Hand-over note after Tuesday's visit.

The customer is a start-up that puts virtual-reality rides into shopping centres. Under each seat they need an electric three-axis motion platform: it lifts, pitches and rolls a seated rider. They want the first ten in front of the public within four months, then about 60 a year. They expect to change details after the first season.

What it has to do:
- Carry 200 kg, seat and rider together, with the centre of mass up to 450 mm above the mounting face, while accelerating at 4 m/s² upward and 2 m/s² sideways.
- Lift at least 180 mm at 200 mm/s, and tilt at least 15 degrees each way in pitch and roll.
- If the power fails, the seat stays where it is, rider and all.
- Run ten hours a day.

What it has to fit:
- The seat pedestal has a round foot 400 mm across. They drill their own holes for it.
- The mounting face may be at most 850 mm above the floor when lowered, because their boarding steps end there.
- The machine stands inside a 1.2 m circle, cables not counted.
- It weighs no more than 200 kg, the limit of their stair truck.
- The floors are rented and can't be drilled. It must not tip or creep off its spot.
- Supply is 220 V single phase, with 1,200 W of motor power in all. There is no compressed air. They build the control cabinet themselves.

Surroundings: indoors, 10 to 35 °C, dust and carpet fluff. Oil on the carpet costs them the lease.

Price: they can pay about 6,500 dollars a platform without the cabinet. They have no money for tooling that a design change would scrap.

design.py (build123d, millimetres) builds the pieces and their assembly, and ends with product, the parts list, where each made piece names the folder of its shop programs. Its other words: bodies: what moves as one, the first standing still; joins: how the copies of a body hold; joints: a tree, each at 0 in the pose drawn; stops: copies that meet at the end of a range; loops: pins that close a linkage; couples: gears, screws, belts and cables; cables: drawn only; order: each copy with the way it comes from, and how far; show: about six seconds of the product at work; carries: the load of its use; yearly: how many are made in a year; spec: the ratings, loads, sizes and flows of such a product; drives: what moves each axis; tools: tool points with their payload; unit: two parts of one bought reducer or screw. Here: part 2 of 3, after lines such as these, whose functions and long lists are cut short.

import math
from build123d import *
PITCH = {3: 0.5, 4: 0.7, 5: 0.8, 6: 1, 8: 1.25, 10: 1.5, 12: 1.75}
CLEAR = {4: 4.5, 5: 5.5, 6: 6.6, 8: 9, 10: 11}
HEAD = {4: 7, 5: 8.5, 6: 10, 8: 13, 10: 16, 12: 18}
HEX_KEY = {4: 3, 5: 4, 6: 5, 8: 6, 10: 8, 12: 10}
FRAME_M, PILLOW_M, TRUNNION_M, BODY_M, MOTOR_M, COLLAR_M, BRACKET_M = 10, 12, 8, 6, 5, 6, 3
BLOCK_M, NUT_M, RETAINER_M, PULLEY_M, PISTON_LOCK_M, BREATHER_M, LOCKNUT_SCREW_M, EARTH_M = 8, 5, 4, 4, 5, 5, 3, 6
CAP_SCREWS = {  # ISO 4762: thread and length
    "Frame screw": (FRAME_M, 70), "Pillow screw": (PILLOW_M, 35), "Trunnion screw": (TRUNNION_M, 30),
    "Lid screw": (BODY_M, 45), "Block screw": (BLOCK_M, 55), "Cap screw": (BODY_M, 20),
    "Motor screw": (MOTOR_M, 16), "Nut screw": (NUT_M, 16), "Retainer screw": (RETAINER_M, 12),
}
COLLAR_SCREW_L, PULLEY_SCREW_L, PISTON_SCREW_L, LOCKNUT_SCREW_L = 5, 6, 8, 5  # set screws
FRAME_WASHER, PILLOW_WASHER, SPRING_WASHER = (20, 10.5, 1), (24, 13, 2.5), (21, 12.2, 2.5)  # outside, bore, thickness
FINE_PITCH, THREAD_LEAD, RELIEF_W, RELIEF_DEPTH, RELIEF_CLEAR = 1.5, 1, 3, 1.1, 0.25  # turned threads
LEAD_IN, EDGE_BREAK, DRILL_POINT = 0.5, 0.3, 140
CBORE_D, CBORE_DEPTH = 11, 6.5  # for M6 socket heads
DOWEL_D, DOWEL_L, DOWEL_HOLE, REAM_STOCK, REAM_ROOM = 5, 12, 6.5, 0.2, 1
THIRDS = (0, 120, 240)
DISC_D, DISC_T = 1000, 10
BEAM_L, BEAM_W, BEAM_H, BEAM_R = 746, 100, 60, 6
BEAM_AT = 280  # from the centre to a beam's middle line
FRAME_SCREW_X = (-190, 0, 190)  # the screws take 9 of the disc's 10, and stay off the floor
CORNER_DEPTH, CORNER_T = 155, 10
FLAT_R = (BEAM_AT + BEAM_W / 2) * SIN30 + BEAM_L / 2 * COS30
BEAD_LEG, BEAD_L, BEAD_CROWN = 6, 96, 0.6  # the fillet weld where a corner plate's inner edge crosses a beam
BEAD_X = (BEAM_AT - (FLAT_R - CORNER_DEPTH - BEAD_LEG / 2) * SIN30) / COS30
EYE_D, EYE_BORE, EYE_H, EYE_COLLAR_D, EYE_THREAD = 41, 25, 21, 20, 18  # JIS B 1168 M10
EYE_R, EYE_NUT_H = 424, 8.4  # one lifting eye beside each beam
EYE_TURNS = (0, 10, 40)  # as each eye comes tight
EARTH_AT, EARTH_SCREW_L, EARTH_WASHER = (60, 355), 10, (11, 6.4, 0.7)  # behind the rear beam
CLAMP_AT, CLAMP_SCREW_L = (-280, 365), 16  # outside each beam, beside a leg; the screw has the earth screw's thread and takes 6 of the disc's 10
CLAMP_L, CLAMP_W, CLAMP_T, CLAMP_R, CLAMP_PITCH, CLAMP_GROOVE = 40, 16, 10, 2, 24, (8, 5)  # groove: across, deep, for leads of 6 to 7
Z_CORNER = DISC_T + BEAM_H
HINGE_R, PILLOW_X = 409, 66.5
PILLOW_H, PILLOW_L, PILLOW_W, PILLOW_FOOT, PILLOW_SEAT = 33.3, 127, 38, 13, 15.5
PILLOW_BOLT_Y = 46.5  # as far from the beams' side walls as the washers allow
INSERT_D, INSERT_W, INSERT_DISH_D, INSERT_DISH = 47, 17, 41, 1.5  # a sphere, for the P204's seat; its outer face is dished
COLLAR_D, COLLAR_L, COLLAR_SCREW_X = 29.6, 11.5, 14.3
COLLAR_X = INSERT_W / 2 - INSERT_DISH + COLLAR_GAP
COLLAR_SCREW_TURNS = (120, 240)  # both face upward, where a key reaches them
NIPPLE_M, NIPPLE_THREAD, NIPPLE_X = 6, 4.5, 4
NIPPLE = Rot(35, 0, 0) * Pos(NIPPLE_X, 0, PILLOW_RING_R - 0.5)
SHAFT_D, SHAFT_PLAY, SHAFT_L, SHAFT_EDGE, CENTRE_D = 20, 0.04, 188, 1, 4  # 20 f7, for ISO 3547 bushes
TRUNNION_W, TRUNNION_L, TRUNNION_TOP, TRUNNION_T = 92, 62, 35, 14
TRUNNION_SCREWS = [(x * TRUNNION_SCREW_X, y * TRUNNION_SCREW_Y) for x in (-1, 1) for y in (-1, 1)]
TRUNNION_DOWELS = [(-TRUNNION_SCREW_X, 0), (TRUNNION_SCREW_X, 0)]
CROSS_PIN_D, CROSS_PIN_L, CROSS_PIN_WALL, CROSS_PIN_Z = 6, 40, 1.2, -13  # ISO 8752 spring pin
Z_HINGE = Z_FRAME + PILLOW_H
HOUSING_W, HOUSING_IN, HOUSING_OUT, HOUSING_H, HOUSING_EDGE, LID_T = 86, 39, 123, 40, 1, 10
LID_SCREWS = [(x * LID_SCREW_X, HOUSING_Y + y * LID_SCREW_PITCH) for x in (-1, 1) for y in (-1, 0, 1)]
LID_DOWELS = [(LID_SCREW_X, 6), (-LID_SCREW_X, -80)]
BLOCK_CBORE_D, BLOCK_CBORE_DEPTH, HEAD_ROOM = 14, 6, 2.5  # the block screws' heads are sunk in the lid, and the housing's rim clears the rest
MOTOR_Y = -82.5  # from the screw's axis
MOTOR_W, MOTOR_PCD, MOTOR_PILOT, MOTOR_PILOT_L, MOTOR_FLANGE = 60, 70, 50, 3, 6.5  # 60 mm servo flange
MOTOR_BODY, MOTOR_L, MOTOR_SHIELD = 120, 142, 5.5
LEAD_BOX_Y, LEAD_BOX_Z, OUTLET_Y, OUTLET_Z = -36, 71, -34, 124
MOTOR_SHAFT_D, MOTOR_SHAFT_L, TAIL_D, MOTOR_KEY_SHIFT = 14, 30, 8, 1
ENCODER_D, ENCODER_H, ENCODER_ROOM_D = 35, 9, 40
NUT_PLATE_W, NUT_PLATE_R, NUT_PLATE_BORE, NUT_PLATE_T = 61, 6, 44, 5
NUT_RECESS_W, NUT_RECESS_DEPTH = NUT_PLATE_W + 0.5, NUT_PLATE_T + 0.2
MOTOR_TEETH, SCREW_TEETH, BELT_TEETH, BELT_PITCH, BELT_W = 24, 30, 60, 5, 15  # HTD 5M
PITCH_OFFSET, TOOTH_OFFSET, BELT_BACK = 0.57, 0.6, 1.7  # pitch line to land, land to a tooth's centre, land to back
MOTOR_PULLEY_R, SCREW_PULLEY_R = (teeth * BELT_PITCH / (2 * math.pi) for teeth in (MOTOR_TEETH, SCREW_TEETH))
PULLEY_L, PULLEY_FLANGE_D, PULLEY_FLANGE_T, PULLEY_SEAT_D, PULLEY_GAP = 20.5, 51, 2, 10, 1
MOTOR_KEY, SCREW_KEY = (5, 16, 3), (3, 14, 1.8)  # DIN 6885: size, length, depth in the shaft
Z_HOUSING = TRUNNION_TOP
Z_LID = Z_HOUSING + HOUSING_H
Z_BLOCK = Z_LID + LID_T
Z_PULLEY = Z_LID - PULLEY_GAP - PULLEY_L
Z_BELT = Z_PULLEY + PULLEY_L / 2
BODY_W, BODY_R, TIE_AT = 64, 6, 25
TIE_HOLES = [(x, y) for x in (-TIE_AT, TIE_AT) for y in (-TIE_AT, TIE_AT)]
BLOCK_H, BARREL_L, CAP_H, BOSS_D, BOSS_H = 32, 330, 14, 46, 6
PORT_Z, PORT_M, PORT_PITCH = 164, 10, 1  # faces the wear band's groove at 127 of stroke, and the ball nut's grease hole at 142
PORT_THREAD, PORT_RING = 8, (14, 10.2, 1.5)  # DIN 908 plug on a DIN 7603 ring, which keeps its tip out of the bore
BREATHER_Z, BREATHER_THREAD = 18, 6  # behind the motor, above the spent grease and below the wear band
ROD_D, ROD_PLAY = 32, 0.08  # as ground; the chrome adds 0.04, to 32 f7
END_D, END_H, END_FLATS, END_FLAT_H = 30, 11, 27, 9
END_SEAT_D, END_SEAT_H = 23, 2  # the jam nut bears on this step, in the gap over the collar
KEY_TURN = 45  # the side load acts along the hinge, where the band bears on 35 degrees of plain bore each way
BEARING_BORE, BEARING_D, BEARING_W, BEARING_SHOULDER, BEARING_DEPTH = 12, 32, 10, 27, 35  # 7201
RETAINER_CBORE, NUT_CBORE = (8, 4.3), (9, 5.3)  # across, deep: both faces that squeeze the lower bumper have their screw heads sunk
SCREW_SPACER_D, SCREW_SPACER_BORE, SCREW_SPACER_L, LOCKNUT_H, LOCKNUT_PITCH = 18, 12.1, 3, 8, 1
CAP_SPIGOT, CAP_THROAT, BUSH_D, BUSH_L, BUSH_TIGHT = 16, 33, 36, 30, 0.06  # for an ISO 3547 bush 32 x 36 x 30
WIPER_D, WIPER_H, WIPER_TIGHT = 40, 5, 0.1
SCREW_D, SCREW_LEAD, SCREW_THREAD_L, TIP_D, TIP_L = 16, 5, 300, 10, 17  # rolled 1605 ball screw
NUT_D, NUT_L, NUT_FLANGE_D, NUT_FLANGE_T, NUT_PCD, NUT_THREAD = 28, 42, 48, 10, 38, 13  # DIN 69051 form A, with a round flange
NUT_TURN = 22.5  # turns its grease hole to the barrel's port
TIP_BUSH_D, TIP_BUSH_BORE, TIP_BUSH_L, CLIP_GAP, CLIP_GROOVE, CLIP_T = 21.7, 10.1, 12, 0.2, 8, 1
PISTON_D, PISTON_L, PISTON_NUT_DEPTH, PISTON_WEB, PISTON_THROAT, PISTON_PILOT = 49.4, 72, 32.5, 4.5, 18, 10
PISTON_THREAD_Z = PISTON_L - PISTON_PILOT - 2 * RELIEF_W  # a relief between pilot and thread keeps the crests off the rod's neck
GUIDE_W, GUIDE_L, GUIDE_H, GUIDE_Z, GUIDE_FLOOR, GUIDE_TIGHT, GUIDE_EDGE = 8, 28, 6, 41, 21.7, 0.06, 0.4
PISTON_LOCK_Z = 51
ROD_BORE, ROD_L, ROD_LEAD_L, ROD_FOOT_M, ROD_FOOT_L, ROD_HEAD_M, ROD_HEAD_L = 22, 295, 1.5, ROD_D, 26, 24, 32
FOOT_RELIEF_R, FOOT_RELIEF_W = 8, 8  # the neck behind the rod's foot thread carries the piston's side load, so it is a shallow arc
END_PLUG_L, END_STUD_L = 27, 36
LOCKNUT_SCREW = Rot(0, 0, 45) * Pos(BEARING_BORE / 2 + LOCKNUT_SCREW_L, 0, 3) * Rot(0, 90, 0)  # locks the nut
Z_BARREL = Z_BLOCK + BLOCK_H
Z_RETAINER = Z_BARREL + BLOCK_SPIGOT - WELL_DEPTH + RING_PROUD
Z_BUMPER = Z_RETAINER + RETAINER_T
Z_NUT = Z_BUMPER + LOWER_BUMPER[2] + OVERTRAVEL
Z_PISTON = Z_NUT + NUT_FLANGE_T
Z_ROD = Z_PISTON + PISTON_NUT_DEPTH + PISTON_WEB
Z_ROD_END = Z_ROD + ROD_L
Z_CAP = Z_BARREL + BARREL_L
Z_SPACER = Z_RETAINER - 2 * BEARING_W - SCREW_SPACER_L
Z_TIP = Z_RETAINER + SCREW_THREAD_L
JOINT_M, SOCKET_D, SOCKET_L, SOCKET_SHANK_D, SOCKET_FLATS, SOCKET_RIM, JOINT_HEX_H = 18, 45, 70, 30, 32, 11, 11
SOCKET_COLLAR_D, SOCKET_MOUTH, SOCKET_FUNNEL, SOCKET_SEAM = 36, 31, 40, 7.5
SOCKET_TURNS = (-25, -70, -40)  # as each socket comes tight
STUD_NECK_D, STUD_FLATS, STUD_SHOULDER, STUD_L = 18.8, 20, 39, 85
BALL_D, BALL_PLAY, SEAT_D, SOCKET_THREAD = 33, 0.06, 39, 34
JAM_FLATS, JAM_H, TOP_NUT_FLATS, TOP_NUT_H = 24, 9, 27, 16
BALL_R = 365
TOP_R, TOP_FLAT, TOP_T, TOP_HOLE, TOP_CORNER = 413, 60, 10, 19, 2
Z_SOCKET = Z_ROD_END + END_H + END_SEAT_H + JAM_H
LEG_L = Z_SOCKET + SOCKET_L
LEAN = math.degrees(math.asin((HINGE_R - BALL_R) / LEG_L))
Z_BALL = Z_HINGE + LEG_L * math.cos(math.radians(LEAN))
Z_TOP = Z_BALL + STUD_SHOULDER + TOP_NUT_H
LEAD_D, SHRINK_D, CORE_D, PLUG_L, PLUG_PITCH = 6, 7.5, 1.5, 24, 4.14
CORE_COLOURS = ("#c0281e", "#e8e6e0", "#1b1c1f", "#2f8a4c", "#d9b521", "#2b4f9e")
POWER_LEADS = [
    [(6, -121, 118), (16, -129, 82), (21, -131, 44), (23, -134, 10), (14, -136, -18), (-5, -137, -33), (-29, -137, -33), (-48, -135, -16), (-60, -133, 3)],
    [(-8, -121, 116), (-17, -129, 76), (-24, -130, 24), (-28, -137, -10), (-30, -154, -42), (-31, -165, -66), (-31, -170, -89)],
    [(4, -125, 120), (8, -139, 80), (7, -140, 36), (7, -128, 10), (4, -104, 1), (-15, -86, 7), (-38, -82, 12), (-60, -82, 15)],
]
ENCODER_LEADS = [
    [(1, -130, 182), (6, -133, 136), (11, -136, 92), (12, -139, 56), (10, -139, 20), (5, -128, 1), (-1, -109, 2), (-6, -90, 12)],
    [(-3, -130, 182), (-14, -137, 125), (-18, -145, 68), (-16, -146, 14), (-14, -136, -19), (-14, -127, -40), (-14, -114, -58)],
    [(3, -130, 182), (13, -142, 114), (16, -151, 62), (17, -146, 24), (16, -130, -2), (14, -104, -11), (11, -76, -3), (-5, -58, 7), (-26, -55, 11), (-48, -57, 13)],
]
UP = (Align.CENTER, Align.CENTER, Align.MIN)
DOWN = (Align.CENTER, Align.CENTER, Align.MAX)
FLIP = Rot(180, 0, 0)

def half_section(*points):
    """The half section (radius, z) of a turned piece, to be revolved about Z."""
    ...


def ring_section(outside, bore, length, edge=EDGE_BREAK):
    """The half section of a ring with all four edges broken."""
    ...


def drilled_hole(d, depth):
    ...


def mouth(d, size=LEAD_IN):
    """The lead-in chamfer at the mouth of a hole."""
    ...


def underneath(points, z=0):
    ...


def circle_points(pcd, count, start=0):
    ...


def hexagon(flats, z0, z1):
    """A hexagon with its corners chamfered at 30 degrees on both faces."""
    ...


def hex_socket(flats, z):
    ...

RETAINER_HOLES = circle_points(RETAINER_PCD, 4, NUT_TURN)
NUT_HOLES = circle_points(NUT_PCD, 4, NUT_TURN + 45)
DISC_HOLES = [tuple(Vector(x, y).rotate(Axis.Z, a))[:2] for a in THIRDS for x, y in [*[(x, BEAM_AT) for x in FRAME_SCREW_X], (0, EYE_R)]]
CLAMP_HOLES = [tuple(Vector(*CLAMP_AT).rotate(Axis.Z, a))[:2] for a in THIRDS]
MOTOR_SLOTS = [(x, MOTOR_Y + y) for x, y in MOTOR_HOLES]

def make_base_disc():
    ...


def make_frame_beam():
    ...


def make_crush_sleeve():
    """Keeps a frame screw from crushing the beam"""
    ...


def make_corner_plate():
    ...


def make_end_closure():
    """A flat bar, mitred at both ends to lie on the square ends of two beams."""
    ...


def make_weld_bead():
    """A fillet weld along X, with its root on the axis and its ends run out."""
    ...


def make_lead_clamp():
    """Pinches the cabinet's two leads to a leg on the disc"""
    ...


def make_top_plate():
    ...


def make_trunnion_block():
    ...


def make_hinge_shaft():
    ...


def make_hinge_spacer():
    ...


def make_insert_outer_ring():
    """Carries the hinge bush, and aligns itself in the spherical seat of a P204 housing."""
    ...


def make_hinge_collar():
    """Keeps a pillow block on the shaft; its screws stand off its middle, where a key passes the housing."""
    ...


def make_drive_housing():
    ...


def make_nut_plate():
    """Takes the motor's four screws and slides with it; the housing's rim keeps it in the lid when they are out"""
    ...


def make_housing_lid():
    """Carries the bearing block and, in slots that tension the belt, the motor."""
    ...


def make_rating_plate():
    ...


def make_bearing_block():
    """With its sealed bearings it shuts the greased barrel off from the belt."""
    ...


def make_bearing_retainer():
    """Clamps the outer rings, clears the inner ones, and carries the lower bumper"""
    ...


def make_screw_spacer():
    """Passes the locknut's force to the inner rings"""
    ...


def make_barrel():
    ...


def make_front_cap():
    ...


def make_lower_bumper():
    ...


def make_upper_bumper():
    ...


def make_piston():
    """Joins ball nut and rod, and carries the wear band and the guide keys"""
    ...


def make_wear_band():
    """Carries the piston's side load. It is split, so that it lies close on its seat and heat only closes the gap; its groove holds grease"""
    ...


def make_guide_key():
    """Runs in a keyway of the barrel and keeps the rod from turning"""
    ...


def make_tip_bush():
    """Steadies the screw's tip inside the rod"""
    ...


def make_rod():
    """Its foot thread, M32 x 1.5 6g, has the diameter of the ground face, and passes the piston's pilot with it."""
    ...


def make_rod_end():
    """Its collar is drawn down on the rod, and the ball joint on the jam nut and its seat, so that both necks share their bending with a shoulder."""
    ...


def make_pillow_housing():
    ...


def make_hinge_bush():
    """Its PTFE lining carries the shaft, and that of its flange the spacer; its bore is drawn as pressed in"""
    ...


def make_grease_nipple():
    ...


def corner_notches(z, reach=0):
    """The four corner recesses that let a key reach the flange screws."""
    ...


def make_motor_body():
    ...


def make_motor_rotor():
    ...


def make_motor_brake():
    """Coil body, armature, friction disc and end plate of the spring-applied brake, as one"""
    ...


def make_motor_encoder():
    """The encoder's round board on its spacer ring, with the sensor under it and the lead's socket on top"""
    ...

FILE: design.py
def make_encoder_cover():
    turns = [Rot(0, 0, a) for a in (0, 90, 180, 270)]
    with BuildPart() as cover:
        with BuildSketch(Plane.XY.offset(MOTOR_BODY)):
            Rectangle(MOTOR_W, MOTOR_W)
        extrude(amount=MOTOR_L - MOTOR_BODY)
        extrude(corner_notches(MOTOR_BODY, 6), amount=MOTOR_L - MOTOR_BODY, mode=Mode.SUBTRACT)
        fillet(cover.edges().group_by(Axis.Z)[-1], 1)
        with BuildSketch(Plane.YZ):  # outlet of the encoder lead
            Polygon((-18, MOTOR_L), (-25, MOTOR_L + 1), (OUTLET_Y - 3, MOTOR_L - 3), (OUTLET_Y - 3, OUTLET_Z + 4),
                    (OUTLET_Y + 3, OUTLET_Z - 4), (-18, OUTLET_Z - 4), align=None)
        extrude(amount=11.5, both=True)
        with underneath([(0, 0)], MOTOR_BODY):
            Hole(ENCODER_ROOM_D / 2, MOTOR_L - MOTOR_BODY - 2)
        with Locations(*[turn * head for head in (Pos(15, 26, MOTOR_L), Pos(26, 15.5, MOTOR_BODY)) for turn in turns]):  # cover and end shield screws
            Cylinder(2.75, 2.2, align=UP)
            with Locations((0, 0, 2.2)):
                Hole(1.2, 1.2)
        with Locations(*[Pos(x, OUTLET_Y, OUTLET_Z) * Rot(127, 0, 0) for x in (-8.3, 8.3)]):
            Hole(2, 1.5)
    return cover.part


def make_lead_box():
    back, front = -MOTOR_W / 2, LEAD_BOX_Y - 5.5
    with BuildPart() as box:
        with BuildSketch(Plane.YZ):
            Polygon((back, LEAD_BOX_Z), (back, LEAD_BOX_Z + 38), (front, LEAD_BOX_Z + 28), (front, LEAD_BOX_Z), align=None)
        extrude(amount=18, both=True)
        chamfer(box.edges().filter_by(Axis.Y).group_by(Axis.Z)[0], 3)
        with Locations(*[Pos(x, front, LEAD_BOX_Z + 16) * Rot(90, 0, 0) for x in (-13.5, 13.5)]):
            CounterBoreHole(1.2, 3, 4, 5.5)
    return box.part


def plug(rows):
    """A keyed nylon plug with its latch; the lead enters at z = 0."""
    width, depth, silo = 3 * PLUG_PITCH + 1.6, rows * PLUG_PITCH + 1.6, 9
    with BuildPart() as housing:
        with BuildSketch():
            RectangleRounded(width, depth, 0.8)
        extrude(amount=PLUG_L - silo)
        with BuildSketch(Plane.XY.offset(PLUG_L - silo)):
            with GridLocations(PLUG_PITCH, PLUG_PITCH, 3, rows):
                RectangleRounded(3.5, 3.5, 0.6)
                Circle(1, mode=Mode.SUBTRACT)
        extrude(amount=silo)
        with BuildSketch(Plane.YZ):
            Polygon(*[(depth / 2 + y, z) for y, z in ((-0.5, 8), (1.5, 8), (1.5, 3), (2.8, 3), (2.8, 20), (1.5, 20), (1.5, 11), (-0.5, 11))], align=None)
        extrude(amount=2, both=True)
    return housing.part


def make_power_plug():
    return plug(2)


def make_encoder_plug():
    return plug(3)


# ---------------------------------------------------------------- bought: belt drive and ball screw
def pulley(pitch_r, teeth, bore, key, flanged):
    tip = pitch_r - PITCH_OFFSET
    with BuildPart() as wheel:
        with BuildSketch():
            Circle(tip)
            with PolarLocations(tip - TOOTH_OFFSET, teeth):
                Circle(1.65, mode=Mode.SUBTRACT)
        extrude(amount=PULLEY_L / 2, both=True)
        if flanged:
            with Locations((0, 0, (PULLEY_L - PULLEY_FLANGE_T) / 2), (0, 0, (PULLEY_FLANGE_T - PULLEY_L) / 2)):
                Cylinder(PULLEY_FLANGE_D / 2, PULLEY_FLANGE_T)
        with BuildSketch():
            Circle(bore / 2)
            Rectangle(bore / 2 + key[0] - key[2] + 0.2, key[0], align=(Align.MIN, Align.CENTER))
        extrude(amount=PULLEY_L, both=True, mode=Mode.SUBTRACT)
        with Locations((0, 0, PULLEY_L / 2)):
            mouth(bore, EDGE_BREAK)
        with Locations(Plane.YZ.offset(tip)):
            Hole(PULLEY_M / 2, tip - 2)
    return wheel.part


def make_motor_pulley():
    """Without flanges, so that the belt slides on and off"""
    return pulley(MOTOR_PULLEY_R, MOTOR_TEETH, MOTOR_SHAFT_D, MOTOR_KEY, flanged=False)


def make_screw_pulley():
    return pulley(SCREW_PULLEY_R, SCREW_TEETH, PULLEY_SEAT_D, SCREW_KEY, flanged=True)


def belt_loop(outward):
    """The belt's outline so far outside its pitch line, counter-clockwise."""
    R, r, slope = SCREW_PULLEY_R + outward, MOTOR_PULLEY_R + outward, math.degrees(math.asin((SCREW_PULLEY_R - MOTOR_PULLEY_R) / -MOTOR_Y))
    with BuildLine() as loop:
        first = CenterArc((0, 0), R, 90, 90 + slope)
        motor = CenterArc((0, MOTOR_Y), r, 180 + slope, 180 - 2 * slope)
        last = CenterArc((0, 0), R, -slope, 90 + slope)
        Line(first @ 1, motor @ 0)
        Line(motor @ 1, last @ 0)
    return loop.wire()


def make_belt():
    pitch_line = belt_loop(0)
    crown = pitch_line.param_at_point((0, SCREW_PULLEY_R, 0))
    places = [(crown + (k + 0.5) / BELT_TEETH) % 1 for k in range(BELT_TEETH)]
    teeth = [pitch_line @ u + (pitch_line % u).rotate(Axis.Z, 90) * (PITCH_OFFSET + TOOTH_OFFSET) for u in places]
    with BuildPart() as belt:
        with BuildSketch():
            add(Face(belt_loop(BELT_BACK - PITCH_OFFSET), [belt_loop(-PITCH_OFFSET)]))
            with Locations(*teeth):
                Circle(1.45)
        extrude(amount=BELT_W / 2, both=True)
    return belt.part


def parallel_key(size, length, _):
    with BuildPart() as key:
        with BuildSketch(Plane.YZ):
            SlotOverall(length, size, rotation=90)
        extrude(amount=size)
    return key.part


def make_ball_screw():
    """Bought with its ends finished, the shoulder for the bearings at z = 0; the ball track is drawn plain"""
    R, journal, seat, tip, c = SCREW_D / 2, BEARING_BORE / 2, PULLEY_SEAT_D / 2, TIP_D / 2, LEAD_IN
    step, end, groove = Z_PULLEY + PULLEY_L - Z_RETAINER, Z_PULLEY - Z_RETAINER, SCREW_THREAD_L + TIP_BUSH_L + CLIP_GAP
    with BuildPart() as screw:
        revolve(half_section(
            (0, end), (seat - c, end), (seat, end + c), (seat, step),  # seat of the pulley
            (journal - EDGE_BREAK, step), (journal, step + EDGE_BREAK), (journal, 0),  # locknut thread and journal
            (R, 0), (R, SCREW_THREAD_L), (tip, SCREW_THREAD_L),  # ball track
            (tip, groove), (CLIP_GROOVE / 2, groove), (CLIP_GROOVE / 2, groove + CLIP_T + 0.05), (tip, groove + CLIP_T + 0.05),
            (tip, SCREW_THREAD_L + TIP_L - c), (tip - c, SCREW_THREAD_L + TIP_L), (0, SCREW_THREAD_L + TIP_L)), Axis.Z)
        with BuildSketch(Plane.YZ.offset(seat - SCREW_KEY[2])):
            with Locations((0, Z_BELT - Z_RETAINER)):
                SlotOverall(SCREW_KEY[1], SCREW_KEY[0], rotation=90)
        extrude(amount=SCREW_KEY[0], mode=Mode.SUBTRACT)
    return screw.part


def make_ball_nut():
    """Ordered with four of its holes counterbored, so that the whole flange meets the bumper"""
    r, body, R, c = SCREW_D / 2 + 0.03, NUT_D / 2 - 0.01, NUT_FLANGE_D / 2, LEAD_IN
    with BuildPart() as nut:
        revolve(half_section((r, 0), (R - EDGE_BREAK, 0), (R, EDGE_BREAK), (R, NUT_FLANGE_T), (body, NUT_FLANGE_T), (body, NUT_L - c), (body - c, NUT_L), (r, NUT_L)), Axis.Z)
        with underneath(NUT_HOLES):
            CounterBoreHole(CLEAR[NUT_M] / 2, NUT_CBORE[0] / 2, NUT_CBORE[1], NUT_FLANGE_T)
        with underneath(circle_points(NUT_PCD, 2, NUT_TURN + 90)):
            Hole(CLEAR[NUT_M] / 2, NUT_FLANGE_T)
        with Locations(Pos(0, -R, NUT_FLANGE_T / 2) * Rot(90, 0, 0)):
            CounterBoreHole(1, 2, 5, R)  # grease hole, for a needle nozzle
    return nut.part


def make_bearing_inner_ring():
    r = BEARING_BORE / 2
    with BuildPart() as ring:
        revolve(half_section((r, BEARING_W / 2), (r, EDGE_BREAK), (r + EDGE_BREAK, 0), (9.2, 0), (9.2, 2.5), (13.7, 2.5), (13.7, BEARING_W / 2)), Axis.Z)
        mirror(about=Plane.XY.offset(BEARING_W / 2))
    return ring.part


def make_bearing_outer_ring():
    """Outer ring of a 7201 with the seal on each side"""
    R = BEARING_D / 2
    with BuildPart() as ring:
        revolve(half_section((13.73, BEARING_W / 2), (13.73, 2.47), (12.8, 2.47), (12.8, 1.5), (9.25, 1.5), (9.25, 0.5), (12.8, 0.5), (12.8, 0),
                             (R - LEAD_IN, 0), (R, LEAD_IN), (R, BEARING_W / 2)), Axis.Z)
        mirror(about=Plane.XY.offset(BEARING_W / 2))
    return ring.part


def make_locknut():
    with BuildPart() as nut:
        with BuildSketch():
            Rectangle(19, 19)
            Circle(11.5, mode=Mode.INTERSECT)
        extrude(amount=LOCKNUT_H - 2)
        Cylinder(SCREW_SPACER_D / 2, LOCKNUT_H, align=UP)
        Hole(BEARING_BORE / 2)  # M12 x 1
        with Locations(LOCKNUT_SCREW):
            Cylinder(LOCKNUT_SCREW_M / 2, 2 * LOCKNUT_SCREW_L + 2, mode=Mode.SUBTRACT)
    return nut.part


def make_rod_bush():
    """Guides the rod on a PTFE lining, which needs no grease; its bore is drawn as pressed in"""
    with BuildPart() as bush:
        revolve(ring_section(BUSH_D + BUSH_TIGHT, ROD_D, BUSH_L, LEAD_IN), Axis.Z)
    return bush.part


def make_wiper():
    lip, R = (ROD_D - ROD_PLAY) / 2 - 0.2, (WIPER_D + WIPER_TIGHT) / 2
    with BuildPart() as wiper:
        revolve(half_section((lip + 1, 0), (R, 0), (R, WIPER_H - 1), (R - 1.5, WIPER_H - 1), (R - 2, WIPER_H - 2),
                             (lip + 0.7, WIPER_H), (lip, WIPER_H), (lip, WIPER_H - 1), (lip + 1, WIPER_H - 3)), Axis.Z)
    return wiper.part


def make_grease_plug():
    r, R, end = PORT_M / 2, PORT_RING[0] / 2, -PORT_THREAD
    with BuildPart() as plug_screw:
        revolve(half_section((0, end), (r - LEAD_IN, end), (r, end + LEAD_IN), (r, 0), (R, 0), (R, 2.5), (R - LEAD_IN, 3), (0, 3)), Axis.Z)
        extrude(hex_socket(5, 3), amount=-5, mode=Mode.SUBTRACT)
    return plug_screw.part


def make_breather():
    r, end = BREATHER_M / 2, -BREATHER_THREAD
    with BuildPart() as breather:
        revolve(half_section((1.2, end), (r, end), (r, 0), (3.5, 3), (3, 5), (0, 5), (0, 3), (1.2, 3)), Axis.Z)
        add(hexagon(8, 0, 3))
    return breather.part


# ---------------------------------------------------------------- bought: ball joint, with the ball's centre at the origin
def make_ball_socket():
    """Its steel rim is swaged over the ball."""
    R, shank, collar, ball = SOCKET_D / 2, SOCKET_SHANK_D / 2, SOCKET_COLLAR_D / 2, (BALL_D + BALL_PLAY) / 2
    step, lip = JOINT_HEX_H - SOCKET_L, math.sqrt(ball**2 - (SOCKET_MOUTH / 2) ** 2)
    with BuildPart() as socket:
        with BuildSketch(Plane.XZ):
            with BuildLine():
                Polyline((shank, -19), (shank, step), (collar, step - 2), (collar, 1 - SOCKET_L), (collar - 1, -SOCKET_L), (0, -SOCKET_L),  # shank and collar
                         (0, lip), (SOCKET_MOUTH / 2, lip), (SOCKET_FUNNEL / 2, SOCKET_RIM), (R - 2, SOCKET_RIM), (R - 1, SOCKET_RIM - 1),  # mouth
                         (R - 0.7, SOCKET_SEAM), (R - 0.3, SOCKET_SEAM - 0.2), (R, 3), (R, -4))  # seam of the swaged rim
                TangentArc((R, -4), (shank + 1.5, -18), tangent=(0, -1))
                Line((shank + 1.5, -18), (shank, -19))
            make_face()
        revolve(axis=Axis.Z)
        with BuildSketch(Plane.XY.offset(-SOCKET_L)):  # spanner flats
            Rectangle(SOCKET_D, SOCKET_D)
            Rectangle(SOCKET_D, SOCKET_FLATS, mode=Mode.SUBTRACT)
        extrude(amount=JOINT_HEX_H, mode=Mode.SUBTRACT)
        Sphere(SEAT_D / 2, arc_size2=0, align=DOWN, mode=Mode.SUBTRACT)
        Sphere(ball, mode=Mode.SUBTRACT)
        with underneath([(0, 0)], -SOCKET_L):
            drilled_hole(JOINT_M, SOCKET_THREAD)
    return socket.part


def make_ball_seat():
    """The greased bronze cup under the ball"""
    with BuildPart() as seat:
        Sphere(SEAT_D / 2, arc_size2=0, align=DOWN)
        Sphere((BALL_D + BALL_PLAY) / 2, mode=Mode.SUBTRACT)
    return seat.part


def make_ball_stud():
    neck, r, step = STUD_NECK_D / 2, JOINT_M / 2, STUD_SHOULDER - JOINT_HEX_H / 2
    with BuildPart() as stud:
        Sphere(BALL_D / 2)
        revolve(half_section((0, 0), (neck, 0), (neck, step), (r, step), (r, STUD_L - THREAD_LEAD), (r - THREAD_LEAD, STUD_L), (0, STUD_L)), Axis.Z)
        add(hexagon(STUD_FLATS, STUD_SHOULDER - JOINT_HEX_H, STUD_SHOULDER))
    return stud.part


# ---------------------------------------------------------------- bought: fasteners
def cap_screw(m, length):
    r, R = m / 2, HEAD[m] / 2
    with BuildPart() as screw:
        revolve(half_section((0, -length), (r - 0.5, -length), (r, 0.5 - length), (r, 0), (R, 0), (R, 0.9 * m), (R - 0.09 * m, m), (0, m)), Axis.Z)
        extrude(hex_socket(HEX_KEY[m], m), amount=-0.55 * m, mode=Mode.SUBTRACT)
    return screw.part


def set_screw(m, length):
    with BuildPart() as screw:
        revolve(half_section((0, -length), (0.38 * m, -length), (m / 2, 0.12 * m - length), (m / 2, 0), (0, 0)), Axis.Z)
        extrude(hex_socket(m / 2, 0), amount=-0.39 * length, mode=Mode.SUBTRACT)
    return screw.part


def hex_nut(m, flats, height):
    with BuildPart() as nut:
        add(hexagon(flats, 0, height))
        Hole(m / 2)
    return nut.part

def make_jam_nut():
    with BuildPart() as nut:
        add(hex_nut(JOINT_M, JAM_FLATS, JAM_H))
        with Locations(Pos(0, 0, JAM_H), FLIP):
            mouth(JOINT_M)  # clears the root of the rod end's relief
    return nut.part


def washer(outside, bore, thickness, split=0):
    with BuildPart() as ring:
        with BuildSketch():
            Circle(outside / 2)
            Circle(bore / 2, mode=Mode.SUBTRACT)
            if split:
                Rectangle(outside, split, align=(Align.MIN, Align.CENTER), mode=Mode.SUBTRACT)
        extrude(amount=thickness)
    return ring.part


def pin(d, length, edge):
    with BuildPart() as dowel:
        Cylinder(d / 2, length, align=UP)
        chamfer(dowel.edges().filter_by(GeomType.CIRCLE), edge)
    return dowel.part


def make_cross_pin():
    """A slotted spring pin, at the size to which its hole squeezes it"""
    with BuildPart() as tube:
        revolve(ring_section(CROSS_PIN_D, CROSS_PIN_D - 2 * CROSS_PIN_WALL, CROSS_PIN_L, LEAD_IN), Axis.Z)
        Box(CROSS_PIN_D, 0.4, CROSS_PIN_L, align=(Align.MIN, Align.CENTER, Align.MIN), mode=Mode.SUBTRACT)
    return tube.part


def make_tip_clip():
    with BuildPart() as clip:
        with BuildSketch():
            Circle(CLIP_GROOVE)
            Circle(CLIP_GROOVE / 2, mode=Mode.SUBTRACT)
            Rectangle(CLIP_GROOVE, 0.85 * CLIP_GROOVE, align=(Align.MIN, Align.CENTER), mode=Mode.SUBTRACT)
        extrude(amount=CLIP_T)
    return clip.part


def make_eye_bolt():
    r, end = FRAME_M / 2, -EYE_THREAD
    with BuildPart() as bolt:
        revolve(half_section((0, end), (r - LEAD_IN, end), (r, end + LEAD_IN), (r, 0), (EYE_COLLAR_D / 2, 0), (EYE_COLLAR_D / 2, 2.5), (6.5, 7), (0, 7)), Axis.Z)
        with Locations((0, 0, EYE_H)):
            Torus((EYE_D + EYE_BORE) / 4, (EYE_D - EYE_BORE) / 4, rotation=(90, 0, 0))
    return bolt.part


# ---------------------------------------------------------------- places
CORNERS = [Rot(0, 0, a) for a in THIRDS]
HINGES = [corner * Pos(0, -HINGE_R, Z_HINGE) for corner in CORNERS]
LEGS = [hinge * Rot(-LEAN, 0, 0) for hinge in HINGES]
BALLS = [corner * Pos(0, -BALL_R, Z_BALL) for corner in CORNERS]
SIDES = [Rot(0, 0, 0), Rot(0, 0, 180)]
ALONG_X = Rot(0, 90, 0)
PILLOWS = [hinge * side * Pos(PILLOW_X, 0, 0) for hinge in HINGES for side in SIDES]
COLLARS = [leg * side * Pos(PILLOW_X, 0, 0) * ALONG_X for leg in LEGS for side in SIDES]
COLLAR_SCREW = Pos((SHAFT_D - SHAFT_PLAY) / 2 + COLLAR_SCREW_L, 0, COLLAR_SCREW_X) * ALONG_X
PILLOW_BOLTS = [pillow * Pos(0, y, PILLOW_SEAT - PILLOW_H) for pillow in PILLOWS for y in (-PILLOW_BOLT_Y, PILLOW_BOLT_Y)]
FRAME_SCREWS = [corner * Pos(x, BEAM_AT, DISC_T) for corner in CORNERS for x in FRAME_SCREW_X]
PORT = Pos(0, -BODY_W / 2, Z_BARREL + PORT_Z) * Rot(90, 0, 0)
PISTON = Pos(0, 0, Z_PISTON) * Rot(0, 0, KEY_TURN)
MOTOR = Pos(0, MOTOR_Y, Z_BLOCK)
MOTOR_PULLEY = Pos(0, MOTOR_Y, Z_BELT) * Rot(0, 0, 180 / MOTOR_TEETH)
HUBS = [MOTOR_PULLEY, Pos(0, 0, Z_BELT)]
KEY_TOPS = [d / 2 - key[2] + key[0] for d, key in ((MOTOR_SHAFT_D, MOTOR_KEY), (PULLEY_SEAT_D, SCREW_KEY))]


def on_legs(place):
    return [leg * place for leg in LEGS]


def plug_place(leg, lead):
    heading = Vector(lead[-1]) - Vector(lead[-2])
    return leg * Plane(origin=lead[-2], x_dir=heading.cross(Vector(0.2, 1, 0.3)), z_dir=heading).location


if __name__ == "__main__":
    beam, sleeve, corner_plate, closure, bead = make_frame_beam(), make_crush_sleeve(), make_corner_plate(), make_end_closure(), make_weld_bead()
    pillow_housing, insert_ring, hinge_bush, hinge_collar = make_pillow_housing(), make_insert_outer_ring(), make_hinge_bush(), make_hinge_collar()
    trunnion, hinge_shaft, hinge_spacer, nipple = make_trunnion_block(), make_hinge_shaft(), make_hinge_spacer(), make_grease_nipple()
    housing, nut_plate, lid, rating_plate, breather = make_drive_housing(), make_nut_plate(), make_housing_lid(), make_rating_plate(), make_breather()
    motor_body, motor_rotor, motor_brake, motor_encoder = make_motor_body(), make_motor_rotor(), make_motor_brake(), make_motor_encoder()
    encoder_cover, lead_box, power_plug, encoder_plug = make_encoder_cover(), make_lead_box(), make_power_plug(), make_encoder_plug()
    motor_pulley, screw_pulley, belt = make_motor_pulley(), make_screw_pulley(), make_belt()
    motor_key, screw_key = parallel_key(*MOTOR_KEY), parallel_key(*SCREW_KEY)
    block, retainer, screw_spacer, locknut = make_bearing_block(), make_bearing_retainer(), make_screw_spacer(), make_locknut()
    inner_ring, outer_ring, ball_screw, ball_nut = make_bearing_inner_ring(), make_bearing_outer_ring(), make_ball_screw(), make_ball_nut()
    barrel, front_cap, rod_bush, wiper, grease_plug = make_barrel(), make_front_cap(), make_rod_bush(), make_wiper(), make_grease_plug()
    lower_bumper, upper_bumper, tip_bush, tip_clip = make_lower_bumper(), make_upper_bumper(), make_tip_bush(), make_tip_clip()
    piston, wear_band, guide_key, rod, rod_end = make_piston(), make_wear_band(), make_guide_key(), make_rod(), make_rod_end()
    ball_socket, ball_seat, ball_stud, eye_bolt = make_ball_socket(), make_ball_seat(), make_ball_stud(), make_eye_bolt()
    (frame_screw, pillow_screw, trunnion_screw, lid_screw, tie_screw, front_screw,
     motor_screw, nut_screw, retainer_screw) = (cap_screw(*size) for size in CAP_SCREWS.values())
    collar_screw, pulley_screw = set_screw(COLLAR_M, COLLAR_SCREW_L), set_screw(PULLEY_M, PULLEY_SCREW_L)
    piston_screw, locknut_screw = set_screw(PISTON_LOCK_M, PISTON_SCREW_L), set_screw(LOCKNUT_SCREW_M, LOCKNUT_SCREW_L)
    eye_nut, jam_nut, top_nut = hex_nut(FRAME_M, 16, EYE_NUT_H), make_jam_nut(), hex_nut(JOINT_M, TOP_NUT_FLATS, TOP_NUT_H)
    frame_washer, pillow_washer, spring_washer = washer(*FRAME_WASHER), washer(*PILLOW_WASHER), washer(*SPRING_WASHER, split=1)
    port_ring, earth_washer, earth_screw = washer(*PORT_RING), washer(*EARTH_WASHER), cap_screw(EARTH_M, EARTH_SCREW_L)
    dowel, cross_pin = pin(DOWEL_D, DOWEL_L, 0.5), make_cross_pin()
    lead_clamp, clamp_screw = make_lead_clamp(), cap_screw(EARTH_M, CLAMP_SCREW_L)

    assembly = Compound(children=[
        Pos(0, 0, 0) * make_base_disc(),  # Base disc-1
        *[corner * Pos(0, BEAM_AT, DISC_T + BEAM_H / 2) * beam for corner in CORNERS],  # Frame beam
        *[place * sleeve for place in FRAME_SCREWS],  # Crush sleeve
        *[corner * Pos(0, -FLAT_R, Z_CORNER) * corner_plate for corner in CORNERS],  # Corner plate
        *[corner * Pos(0, -FLAT_R, DISC_T) * closure for corner in CORNERS],  # End closure
        *[corner * Pos(x, CORNER_DEPTH - FLAT_R, Z_CORNER) * bead for corner in CORNERS for x in (BEAD_X, -BEAD_X)],  # Weld bead
        *[place * Pos(0, 0, BEAM_H) * frame_washer for place in FRAME_SCREWS],  # Frame washer
        *[place * Pos(0, 0, BEAM_H + FRAME_WASHER[2]) * frame_screw for place in FRAME_SCREWS],  # Frame screw
        *[corner * Pos(0, EYE_R, DISC_T) * eye_nut for corner in CORNERS],  # Eye nut
        *[corner * Pos(0, EYE_R, DISC_T + EYE_NUT_H) * Rot(0, 0, turn) * eye_bolt for corner, turn in zip(CORNERS, EYE_TURNS)],  # Eye bolt
        Pos(*EARTH_AT, DISC_T) * earth_washer,  # Earth washer-1
        Pos(*EARTH_AT, DISC_T + EARTH_WASHER[2]) * earth_screw,  # Earth screw-1
        *[corner * Pos(*CLAMP_AT, DISC_T) * lead_clamp for corner in CORNERS],  # Lead clamp
        *[corner * Pos(*CLAMP_AT, DISC_T + CLAMP_T) * clamp_screw for corner in CORNERS],  # Clamp screw
        *[place * pillow_housing for place in PILLOWS],  # Pillow block
        *[place * ALONG_X * insert_ring for place in PILLOWS],  # Insert outer ring
        *[place * Pos(-INSERT_W / 2, 0, 0) * ALONG_X * hinge_bush for place in PILLOWS],  # Hinge bush
        *[place * Pos(0, 0, COLLAR_X) * hinge_collar for place in COLLARS],  # Hinge collar
        *[place * Rot(0, 0, a) * COLLAR_SCREW * collar_screw for place in COLLARS for a in COLLAR_SCREW_TURNS],  # Collar screw
        *[place * NIPPLE * nipple for place in PILLOWS],  # Grease nipple
        *[place * pillow_washer for place in PILLOW_BOLTS],  # Pillow washer
        *[place * Pos(0, 0, PILLOW_WASHER[2]) * spring_washer for place in PILLOW_BOLTS],  # Spring washer
        *[place * Pos(0, 0, PILLOW_WASHER[2] + SPRING_WASHER[2]) * pillow_screw for place in PILLOW_BOLTS],  # Pillow screw
        *[leg * trunnion for leg in LEGS],  # Trunnion block
        *[leg * ALONG_X * hinge_shaft for leg in LEGS],  # Hinge shaft
        *[place * cross_pin for place in on_legs(Pos(0, 0, CROSS_PIN_Z))],  # Cross pin
        *[leg * side * Pos(TRUNNION_W / 2, 0, 0) * ALONG_X * hinge_spacer for leg in LEGS for side in SIDES],  # Hinge spacer
        *[leg * Pos(x, y, TRUNNION_TOP - DOWEL_L / 2) * dowel for leg in LEGS for x, y in TRUNNION_DOWELS],  # Trunnion dowel
        *[leg * Pos(x, y, TRUNNION_TOP - TRUNNION_T) * FLIP * trunnion_screw for leg in LEGS for x, y in TRUNNION_SCREWS],  # Trunnion screw
        *[place * housing for place in on_legs(Pos(0, 0, Z_HOUSING))],  # Drive housing
        *[place * lid for place in on_legs(Pos(0, 0, Z_LID))],  # Housing lid
        *[leg * Pos(x, y, Z_HOUSING + HOUSING_H - DOWEL_L / 2) * dowel for leg in LEGS for x, y in LID_DOWELS],  # Lid dowel
        *[leg * Pos(x, y, Z_HOUSING + CBORE_DEPTH) * FLIP * lid_screw for leg in LEGS for x, y in LID_SCREWS],  # Lid screw
        *[place * rating_plate for place in on_legs(Pos(0, -HOUSING_OUT, Z_HOUSING + HOUSING_H / 2) * Rot(90, 0, 0))],  # Rating plate
        *[place * motor_body for place in on_legs(MOTOR)],  # Motor body
        *[place * motor_brake for place in on_legs(MOTOR)],  # Motor brake
        *[place * motor_encoder for place in on_legs(MOTOR)],  # Motor encoder
        *[place * encoder_cover for place in on_legs(MOTOR)],  # Encoder cover
        *[place * lead_box for place in on_legs(MOTOR)],  # Lead box
        *[place * motor_rotor for place in on_legs(MOTOR * Rot(0, 0, 180 / MOTOR_TEETH))],  # Motor rotor
        *[plug_place(leg, lead) * power_plug for leg, lead in zip(LEGS, POWER_LEADS)],  # Power plug
        *[plug_place(leg, lead) * encoder_plug for leg, lead in zip(LEGS, ENCODER_LEADS)],  # Encoder plug
        *[leg * Pos(x, y, Z_BLOCK + MOTOR_FLANGE) * motor_screw for leg in LEGS for x, y in MOTOR_SLOTS],  # Motor screw
        *[place * nut_plate for place in on_legs(Pos(0, MOTOR_Y, Z_LID + NUT_RECESS_DEPTH - NUT_PLATE_T))],  # Nut plate
        *[place * motor_pulley for place in on_legs(MOTOR_PULLEY)],  # Motor pulley
        *[place * motor_key for place in on_legs(MOTOR_PULLEY * Pos(KEY_TOPS[0] - MOTOR_KEY[0], 0, MOTOR_KEY_SHIFT))],  # Motor key
        *[place * screw_pulley for place in on_legs(Pos(0, 0, Z_BELT))],  # Screw pulley
        *[place * screw_key for place in on_legs(Pos(KEY_TOPS[1] - SCREW_KEY[0], 0, Z_BELT))],  # Screw key
        *[leg * hub * Pos(top + PULLEY_SCREW_L, 0, 0) * ALONG_X * pulley_screw for leg in LEGS for hub, top in zip(HUBS, KEY_TOPS)],  # Pulley screw
        *[place * belt for place in on_legs(Pos(0, 0, Z_BELT))],  # Belt
        *[place * block for place in on_legs(Pos(0, 0, Z_BLOCK))],  # Bearing block
        *[leg * Pos(x, y, Z_LID + BLOCK_CBORE_DEPTH) * FLIP * tie_screw for leg in LEGS for x, y in TIE_HOLES],  # Block screw
        *[leg * Pos(0, 0, Z_RETAINER - k * BEARING_W) * outer_ring for leg in LEGS for k in (2, 1)],  # Bearing outer ring
        *[leg * Pos(0, 0, Z_RETAINER - k * BEARING_W) * inner_ring for leg in LEGS for k in (2, 1)],  # Bearing inner ring
        *[place * retainer for place in on_legs(Pos(0, 0, Z_RETAINER))],  # Bearing retainer
        *[leg * Pos(x, y, Z_BUMPER - RETAINER_CBORE[1]) * retainer_screw for leg in LEGS for x, y in RETAINER_HOLES],  # Retainer screw
        *[place * lower_bumper for place in on_legs(Pos(0, 0, Z_BUMPER))],  # Lower bumper
        *[place * ball_screw for place in on_legs(Pos(0, 0, Z_RETAINER))],  # Ball screw
        *[place * screw_spacer for place in on_legs(Pos(0, 0, Z_SPACER))],  # Screw spacer
        *[place * locknut for place in on_legs(Pos(0, 0, Z_SPACER - LOCKNUT_H))],  # Locknut
        *[place * locknut_screw for place in on_legs(Pos(0, 0, Z_SPACER - LOCKNUT_H) * LOCKNUT_SCREW)],  # Locknut screw
        *[place * tip_bush for place in on_legs(Pos(0, 0, Z_TIP))],  # Tip bush
        *[place * tip_clip for place in on_legs(Pos(0, 0, Z_TIP + TIP_BUSH_L + CLIP_GAP))],  # Tip clip
        *[place * ball_nut for place in on_legs(Pos(0, 0, Z_NUT))],  # Ball nut
        *[leg * Pos(x, y, Z_NUT + NUT_CBORE[1]) * FLIP * nut_screw for leg in LEGS for x, y in NUT_HOLES],  # Nut screw
        *[place * piston for place in on_legs(PISTON)],  # Piston
        *[place * wear_band for place in on_legs(Pos(0, 0, Z_PISTON) * Rot(0, 0, 90))],  # Wear band
        *[leg * PISTON * side * Pos(GUIDE_FLOOR, 0, GUIDE_Z) * ALONG_X * guide_key for leg in LEGS for side in SIDES],  # Guide key
        *[place * piston_screw for place in on_legs(PISTON * Pos(0, -ROD_FOOT_M / 2 - PISTON_SCREW_L, PISTON_LOCK_Z) * Rot(90, 0, 0))],  # Piston screw
        *[place * rod for place in on_legs(Pos(0, 0, Z_ROD))],  # Rod
        *[place * barrel for place in on_legs(Pos(0, 0, Z_BARREL))],  # Barrel
        *[place * port_ring for place in on_legs(PORT)],  # Sealing ring
        *[place * grease_plug for place in on_legs(PORT * Pos(0, 0, PORT_RING[2]))],  # Grease plug
        *[place * breather for place in on_legs(Pos(0, -BODY_W / 2, Z_BARREL + BREATHER_Z) * Rot(90, 0, 0))],  # Breather
        *[place * front_cap for place in on_legs(Pos(0, 0, Z_CAP))],  # Front cap
        *[place * rod_bush for place in on_legs(Pos(0, 0, Z_CAP - CAP_SPIGOT))],  # Rod bush
        *[place * wiper for place in on_legs(Pos(0, 0, Z_CAP + CAP_H + BOSS_H - WIPER_H))],  # Wiper
        *[place * upper_bumper for place in on_legs(Pos(0, 0, Z_PISTON + PISTON_L))],  # Upper bumper
        *[leg * Pos(x, y, Z_CAP + CAP_H - CBORE_DEPTH) * front_screw for leg in LEGS for x, y in TIE_HOLES],  # Cap screw
        *[place * rod_end for place in on_legs(Pos(0, 0, Z_ROD_END))],  # Rod end
        *[place * jam_nut for place in on_legs(Pos(0, 0, Z_SOCKET - JAM_H))],  # Jam nut
        *[leg * Pos(0, 0, LEG_L) * Rot(0, 0, turn) * ball_socket for leg, turn in zip(LEGS, SOCKET_TURNS)],  # Ball socket
        *[place * ball_seat for place in on_legs(Pos(0, 0, LEG_L))],  # Ball seat
        *[place * ball_stud for place in BALLS],  # Ball stud
        *[place * Pos(0, 0, z) * top_nut for place in BALLS for z in (STUD_SHOULDER, STUD_SHOULDER + TOP_NUT_H + TOP_T)],  # Plate nut
        Pos(0, 0, Z_TOP) * make_top_plate(),  # Top plate-1
    ])


# ---------------------------------------------------------------- the product
def copies(leg, *names):
    """The copies on leg 1, 2 or 3 of each named piece; (name, n) where a leg has n of them."""
    counted = [(name, 1) if isinstance(name, str) else name for name in names]
    return [f"{name}-{(leg - 1) * n + k + 1}" for name, n in counted for k in range(n)]


def every(name, count):
    return [f"{name}-{k + 1}" for k in range(count)]


def point(leg, x=0, y=0, z=0):
    return list((LEGS[leg - 1] * Pos(x, y, z)).position)


def way(leg, x=0, y=0, z=0):
    return list((Vector(point(leg, x, y, z)) - Vector(point(leg))).normalized())


def thread(male, d, pitch, start, end):
    return {"male": male, "d": d, "pitch": pitch, "from": list(start), "to": list(end)}


def axial(male, d, pitch, z0, z1):
    return thread(male, d, pitch, (0, 0, z0), (0, 0, z1))


def made(name, material, finish, **more):
    return {name: {"folder": name.lower().replace(" ", "_"), "material": material, "finish": finish, **more}}


def bought(name, material, finish, grams, *threads):
    return {"bought": name, "material": material, "finish": finish, "grams": grams, **({"threads": list(threads)} if threads else {})}


def lead(leg, start, heading, points):
    """A motor lead: its sheath from the outlet through its points, a shrink sleeve on its end, and six cores from there into the plug."""
    spots = [Vector(start), *map(Vector, points)]
    ways = [Vector(heading), *[(b - a).normalized() + (c - b).normalized() for a, b, c in zip(spots, spots[1:-2], spots[2:])], spots[-1] - spots[-2]]
    stations = [[f"leg {leg}", point(leg, *p), way(leg, *w)] for p, w in zip(spots, ways)]
    back, (body, end, along) = plug_place(LEGS[leg - 1], points), stations[-2]
    cavities = [(back * spot).position - back.position for spot in GridLocations(PLUG_PITCH, PLUG_PITCH, 3, 2).local_locations]
    return [{"d": LEAD_D, "finish": "black rubber", "through": stations[:-1]}, {"d": SHRINK_D, "finish": "black rubber", "through": stations[-3:-1]},
            *[{"d": CORE_D, "finish": f"{colour} plastic",
               "through": [[body, list(Vector(end) + off * (CORE_D / PLUG_PITCH)), along], [body, list(back.position + off), stations[-1][2]]]}
              for colour, off in zip(CORE_COLOURS, cavities)]]


def leg_steps(n):
    """How leg n is built on the bench."""
    def put(names, towards=None, travel=0):
        names = [names] if isinstance(names, (str, tuple)) else names
        listed = [c for name in names for c in ([name] if isinstance(name, str) and (name[0] == "@" or name[-1].isdigit()) else copies(n, name))]
        return {"put": listed, "from": way(n, *towards), "travel": travel} if towards else {"put": listed}

    def group(name, *steps):
        return {"group": f"{name} {n}", "steps": list(steps)}

    def pillow(k):
        """The bush is pressed into its ring, which then goes edgewise through the housing's loading slots and is swung into the seat."""
        def heading(*v):
            return list(Vector(v).rotate(Axis.Z, PILLOWS[k - 1].orientation.Z))

        swing = {"at": list(PILLOWS[k - 1].position), "axis": heading(0, 1, 0), "angle": 90}
        return [{"group": f"insert {k}", "steps": [put(f"Insert outer ring-{k}"), {"put": copies(k, "Hinge bush"), "from": heading(-1, 0, 0), "travel": 20}]},
                {"group": f"pillow {k}", "steps": [put(copies(k, "Pillow block", "Grease nipple")), {"put": [f"@insert {k}"], "turn": swing, "from": heading(-1, 0, 0), "travel": 40}]}]

    def collar(k, side):
        """Its screws are started on the bench, and tightened on the shaft."""
        screws = zip(copies(k, ("Collar screw", 2)), COLLAR_SCREW_TURNS)
        return {"group": f"collar {k}", "steps": [put(f"Hinge collar-{k}"), *[put(screw, Vector(down).rotate(Axis.X, side[0] * turn), 10) for screw, turn in screws]]}

    def bearing(k):
        return copies(k, "Bearing outer ring", "Bearing inner ring")

    up, down, right, left, out = (0, 0, 1), (0, 0, -1), (1, 0, 0), (-1, 0, 0), (0, -1, 0)
    motor_side = tuple(Vector(1, 0, 0).rotate(Axis.Z, 180 / MOTOR_TEETH))
    key_side, far_key_side, lock_side = (tuple(Vector(v).rotate(Axis.Z, KEY_TURN)) for v in (right, left, out))
    first, second = 2 * n - 1, 2 * n
    return [
        group("piston", put("Piston"), put("Wear band", down, 25), put(f"Guide key-{first}", key_side, 10), put(f"Guide key-{second}", far_key_side, 10)),
        group("spindle", put(["Ball screw", "Ball nut"]), put(f"@piston {n}", up, 320), put(("Nut screw", 4), down, 25),
              put("Tip bush", up, 20), put("Tip clip", left, 15), put("Rod", up, 270), put("Piston screw", lock_side, 12), put("Upper bumper", up, 270)),
        group("cap", put("Front cap"), put("Rod bush", down, 40), put("Wiper", up, 10)),
        group("trunnion", put("Trunnion block"), put("Hinge shaft", right, 145), put("Cross pin", up, 55), put(("Trunnion dowel", 2), up, 10)),
        group("case", put("Drive housing"), put(("Lid dowel", 2), up, 10), put("Rating plate", out, 5)),
        group("motor", put(["Motor body", "Motor rotor", "Motor brake", "Motor encoder", "Encoder cover", "Lead box"]),
              put("Motor key", motor_side, 8), put("Motor pulley", down, 25), put(f"Pulley screw-{first}", motor_side, 15)),
        *pillow(first), *pillow(second), collar(first, right), collar(second, left),
        group("leg", put("Bearing block"), put(bearing(first), up, 35), put(bearing(second), up, 25),
              put("Bearing retainer", up, 20), put(("Retainer screw", 4), up, 30), put("Lower bumper", up, 12),
              put(f"@spindle {n}", up, 90), put("Screw spacer", down, 55), put(["Locknut", "Locknut screw"], down, 35),
              put("Barrel", up, 370), put(f"@cap {n}", up, 70), put(("Cap screw", 4), up, 30), put("Sealing ring", out, 5), put("Grease plug", out, 12),
              put("Breather", out, 10), put("Housing lid", down, 40), put(("Block screw", 4), down, 60),
              put("Screw key", right, 8), put("Screw pulley", down, 25), put(f"Pulley screw-{second}", right, 22), put("Nut plate", down, 30),
              # The belt is endless: it is hooked over the flange of the screw's pulley while it is slack
              {"put": copies(n, "Belt"), "in_place": "wound"},
              # The motor's pulley passes through lid and nut plate into the belt's loop, and the motor is drawn back in its slots to tension it
              put(f"@motor {n}", up, 35), put(("Motor screw", 4), up, 20),
              put(f"@case {n}", down, 35), put(("Lid screw", 6), down, 55),
              put(f"@trunnion {n}", down, 15), put(("Trunnion screw", 4), down, 35),
              put(f"Hinge spacer-{first}", right, 50), put(f"Hinge spacer-{second}", left, 50), put(f"@pillow {first}", right, 50), put(f"@pillow {second}", left, 50),
              put(f"@collar {first}", right, 25), put(f"@collar {second}", left, 25),
              # The jam nut is run down on its seat, and the socket is tightened on it against a spanner on the rod end's flats
              put("Rod end", up, 32), put("Jam nut", up, 40), put(["Ball socket", "Ball seat", "Ball stud"], up, 30),
              # The plugs come with the motor, on its leads
              put("Encoder plug", out, 30), put("Power plug", out, 30)),
    ]


LEG_NUMBERS = (1, 2, 3)
ABOVE = [0, 0, 1]
FRAME_PAINT, DISC_PAINT, PLATE_PAINT, ANODISED, BLACK = "#3b3f45 paint", "#555b63 paint", "#89919b paint", "#1b1c1f anodised", "blackened steel"
PILLOW_UNIT, BEARING_UNIT = "P204 pillow block housing with grease nipple", "7201 B-2RS angular contact ball bearing 12x32x10, sealed, greased for life, universally matched"
MOTOR_UNIT = "AC servo motor 220 V 400 W, 1.27 N m at 3000 rpm, 5000 rpm at most, 60 mm flange, with 24 V 1.5 N m brake and 17-bit absolute encoder"
SCREW_UNIT, JOINT_UNIT = "ball screw 16 x 5 with round-flanged nut, ends finished, flange counterbored", "axial ball joint M18x1.5, wide-angle tie-rod type with an open mouth"
LOCKNUT_UNIT = "bearing locknut M12x1 with its locking screw"

DISC_THREADS = [thread(False, m, PITCH[m], (x, y, DISC_T), (x, y, 0)) for m, holes in ((FRAME_M, DISC_HOLES), (EARTH_M, [EARTH_AT, *CLAMP_HOLES])) for x, y in holes]
PISTON_THREADS = [axial(False, ROD_FOOT_M, FINE_PITCH, PISTON_THREAD_Z, PISTON_NUT_DEPTH + PISTON_WEB + RELIEF_W)]

ROD_THREADS = [axial(True, ROD_FOOT_M, FINE_PITCH, 0, ROD_FOOT_L - FOOT_RELIEF_W), axial(False, ROD_HEAD_M, FINE_PITCH, ROD_L, ROD_L - ROD_HEAD_L + RELIEF_W)]
END_THREADS = [axial(True, ROD_HEAD_M, FINE_PITCH, -RELIEF_W, -END_PLUG_L), axial(True, JOINT_M, FINE_PITCH, END_H + END_SEAT_H + RELIEF_W, END_H + END_STUD_L)]
NIPPLE_SEAT = thread(False, NIPPLE_M, PITCH[NIPPLE_M], NIPPLE.position, (NIPPLE * Pos(0, 0, -NIPPLE_THREAD - 1)).position)
PULLEY_SEATS = [thread(False, PULLEY_M, PITCH[PULLEY_M], (r - 3, 0, 0), (top + 0.2, 0, 0)) for r, top in zip((MOTOR_PULLEY_R, SCREW_PULLEY_R), KEY_TOPS)]
LOCKNUT_THREADS = [axial(False, BEARING_BORE, LOCKNUT_PITCH, 0, LOCKNUT_H),
                   thread(False, LOCKNUT_SCREW_M, PITCH[LOCKNUT_SCREW_M], LOCKNUT_SCREW.position, (LOCKNUT_SCREW * Pos(0, 0, -LOCKNUT_SCREW_L)).position)]
LOCKNUT_SEAT = axial(True, BEARING_BORE, LOCKNUT_PITCH, Z_SPACER + 2 - Z_RETAINER, Z_PULLEY + PULLEY_L - Z_RETAINER)

STANDARD_PARTS = {
    **{name: f"ISO4762 M{m}x{length}" for name, (m, length) in CAP_SCREWS.items()},
    "Pulley screw": f"ISO4026 M{PULLEY_M}x{PULLEY_SCREW_L}", "Piston screw": f"ISO4026 M{PISTON_LOCK_M}x{PISTON_SCREW_L}",
    "Collar screw": f"ISO4026 M{COLLAR_M}x{COLLAR_SCREW_L}", "Pillow washer": f"ISO7089 M{PILLOW_M}",
    "Eye nut": f"ISO4032 M{FRAME_M}", "Tip clip": f"DIN6799 {CLIP_GROOVE}",
}

product = {
    "name": "Three-leg servo motion platform",
    "yearly": 60,
    "pieces": {
        **made("Base disc", "mild steel S235", DISC_PAINT, threads=DISC_THREADS),
        **made("Frame beam", "mild steel S235", FRAME_PAINT),
        **made("Crush sleeve", "mild steel S235", FRAME_PAINT),
        **made("Corner plate", "mild steel S235", FRAME_PAINT),
        **made("End closure", "mild steel S235", FRAME_PAINT),
        **made("Top plate", "mild steel S235", PLATE_PAINT),
        **made("Lead clamp", "acetal (POM)", "#2b2e33 plastic"),
        **made("Trunnion block", "alloy steel 42CrMo4", BLACK),  # quenched and tempered as sold
        **made("Hinge shaft", "alloy steel 42CrMo4", BLACK),  # quenched and tempered as sold
        **made("Hinge spacer", "steel C45", BLACK),
        **made("Insert outer ring", "steel C45", BLACK),
        **made("Hinge collar", "steel C45", "zinc steel"),
        **made("Drive housing", "aluminium 6061-T6", ANODISED),
        **made("Housing lid", "aluminium 7075-T6", ANODISED),
        **made("Nut plate", "mild steel S235", BLACK),
        **made("Rating plate", "brass C260", "brass"),
        **made("Bearing block", "aluminium 6061-T6", ANODISED),
        **made("Bearing retainer", "steel C45", BLACK),
        **made("Screw spacer", "steel C45", BLACK),
        **made("Barrel", "aluminium 6082-T6", "aluminium"),
        **made("Front cap", "aluminium 6061-T6", ANODISED),
        **made("Lower bumper", "TPU", "#c9a23a plastic"),
        **made("Upper bumper", "TPU", "#c9a23a plastic"),
        **made("Piston", "aluminium 6061-T6", "aluminium", threads=PISTON_THREADS),
        **made("Wear band", "acetal (POM)", "white plastic"),
        **made("Guide key", "acetal (POM)", "white plastic"),
        **made("Tip bush", "acetal (POM)", "white plastic"),
        **made("Rod", "alloy steel 42CrMo4", "chrome", threads=ROD_THREADS),  # quenched and tempered as sold
        **made("Rod end", "alloy steel 42CrMo4", "zinc steel", threads=END_THREADS),  # quenched and tempered as sold
        "Weld bead": bought(f"MIG welding wire ISO 14341-A G3Si1, laid as a {BEAD_LEG} mm fillet", "mild steel S235", FRAME_PAINT, 15),
        "Pillow block": bought(PILLOW_UNIT, "cast iron", "#2c5a45 paint", 480, NIPPLE_SEAT),
        "Hinge bush": bought("PTFE-lined flanged wrapped bush ISO 3547 20x23x16.5", "steel DC01", "steel", 16),
        "Grease nipple": bought(PILLOW_UNIT, "mild steel S235", "zinc steel", 3, axial(True, NIPPLE_M, PITCH[NIPPLE_M], 0, -NIPPLE_THREAD)),
        "Motor body": bought(MOTOR_UNIT, "aluminium 6063-T6", "#bfc1ba paint", 930),
        "Motor rotor": bought(MOTOR_UNIT, "steel C45", "steel", 380),
        "Motor brake": bought(MOTOR_UNIT, "mild steel S235", BLACK, 320),
        "Motor encoder": bought(MOTOR_UNIT, "FR4", "green plastic", 15),
        "Encoder cover": bought(MOTOR_UNIT, "PBT-GF30", "#2b2e33 plastic", 50),
        "Lead box": bought(MOTOR_UNIT, "PBT-GF30", "#2b2e33 plastic", 20),
        "Power plug": bought("Mini-Universal Mate-N-Lok plug, 6 ways, 600 V 9.5 A", "PA6", "white plastic", 4),
        "Encoder plug": bought("Mini-Universal Mate-N-Lok plug, 9 ways", "PA6", "white plastic", 5),
        "Motor pulley": bought(f"timing pulley HTD 5M, {MOTOR_TEETH} teeth, for 15 mm belt, no flanges, bore 14 keyed", "aluminium 6061-T6", "aluminium", 50, PULLEY_SEATS[0]),
        "Screw pulley": bought(f"timing pulley HTD 5M, {SCREW_TEETH} teeth, for 15 mm belt, flanged, bore 10 keyed", "aluminium 6061-T6", "aluminium", 88, PULLEY_SEATS[1]),
        "Belt": bought(f"timing belt HTD {BELT_TEETH * BELT_PITCH}-5M-{BELT_W}", "rubber CR", "black rubber", 18),
        "Motor key": bought("parallel key DIN 6885 A 5x5x16", "steel C45", "steel", 3),
        "Screw key": bought("parallel key DIN 6885 A 3x3x14", "steel C45", "steel", 1),
        "Ball screw": bought(SCREW_UNIT, "hardened shaft steel", "steel", 480, LOCKNUT_SEAT),
        "Ball nut": bought(SCREW_UNIT, "bearing steel 100Cr6", "steel", 210),
        "Bearing outer ring": bought(BEARING_UNIT, "bearing steel 100Cr6", "steel", 18),
        "Bearing inner ring": bought(BEARING_UNIT, "bearing steel 100Cr6", "steel", 19),
        "Locknut": bought(LOCKNUT_UNIT, "steel C45", BLACK, 13, *LOCKNUT_THREADS),
        "Locknut screw": bought(LOCKNUT_UNIT, "alloy steel 42CrMo4", BLACK, 0.2, axial(True, LOCKNUT_SCREW_M, PITCH[LOCKNUT_SCREW_M], 0, -LOCKNUT_SCREW_L)),
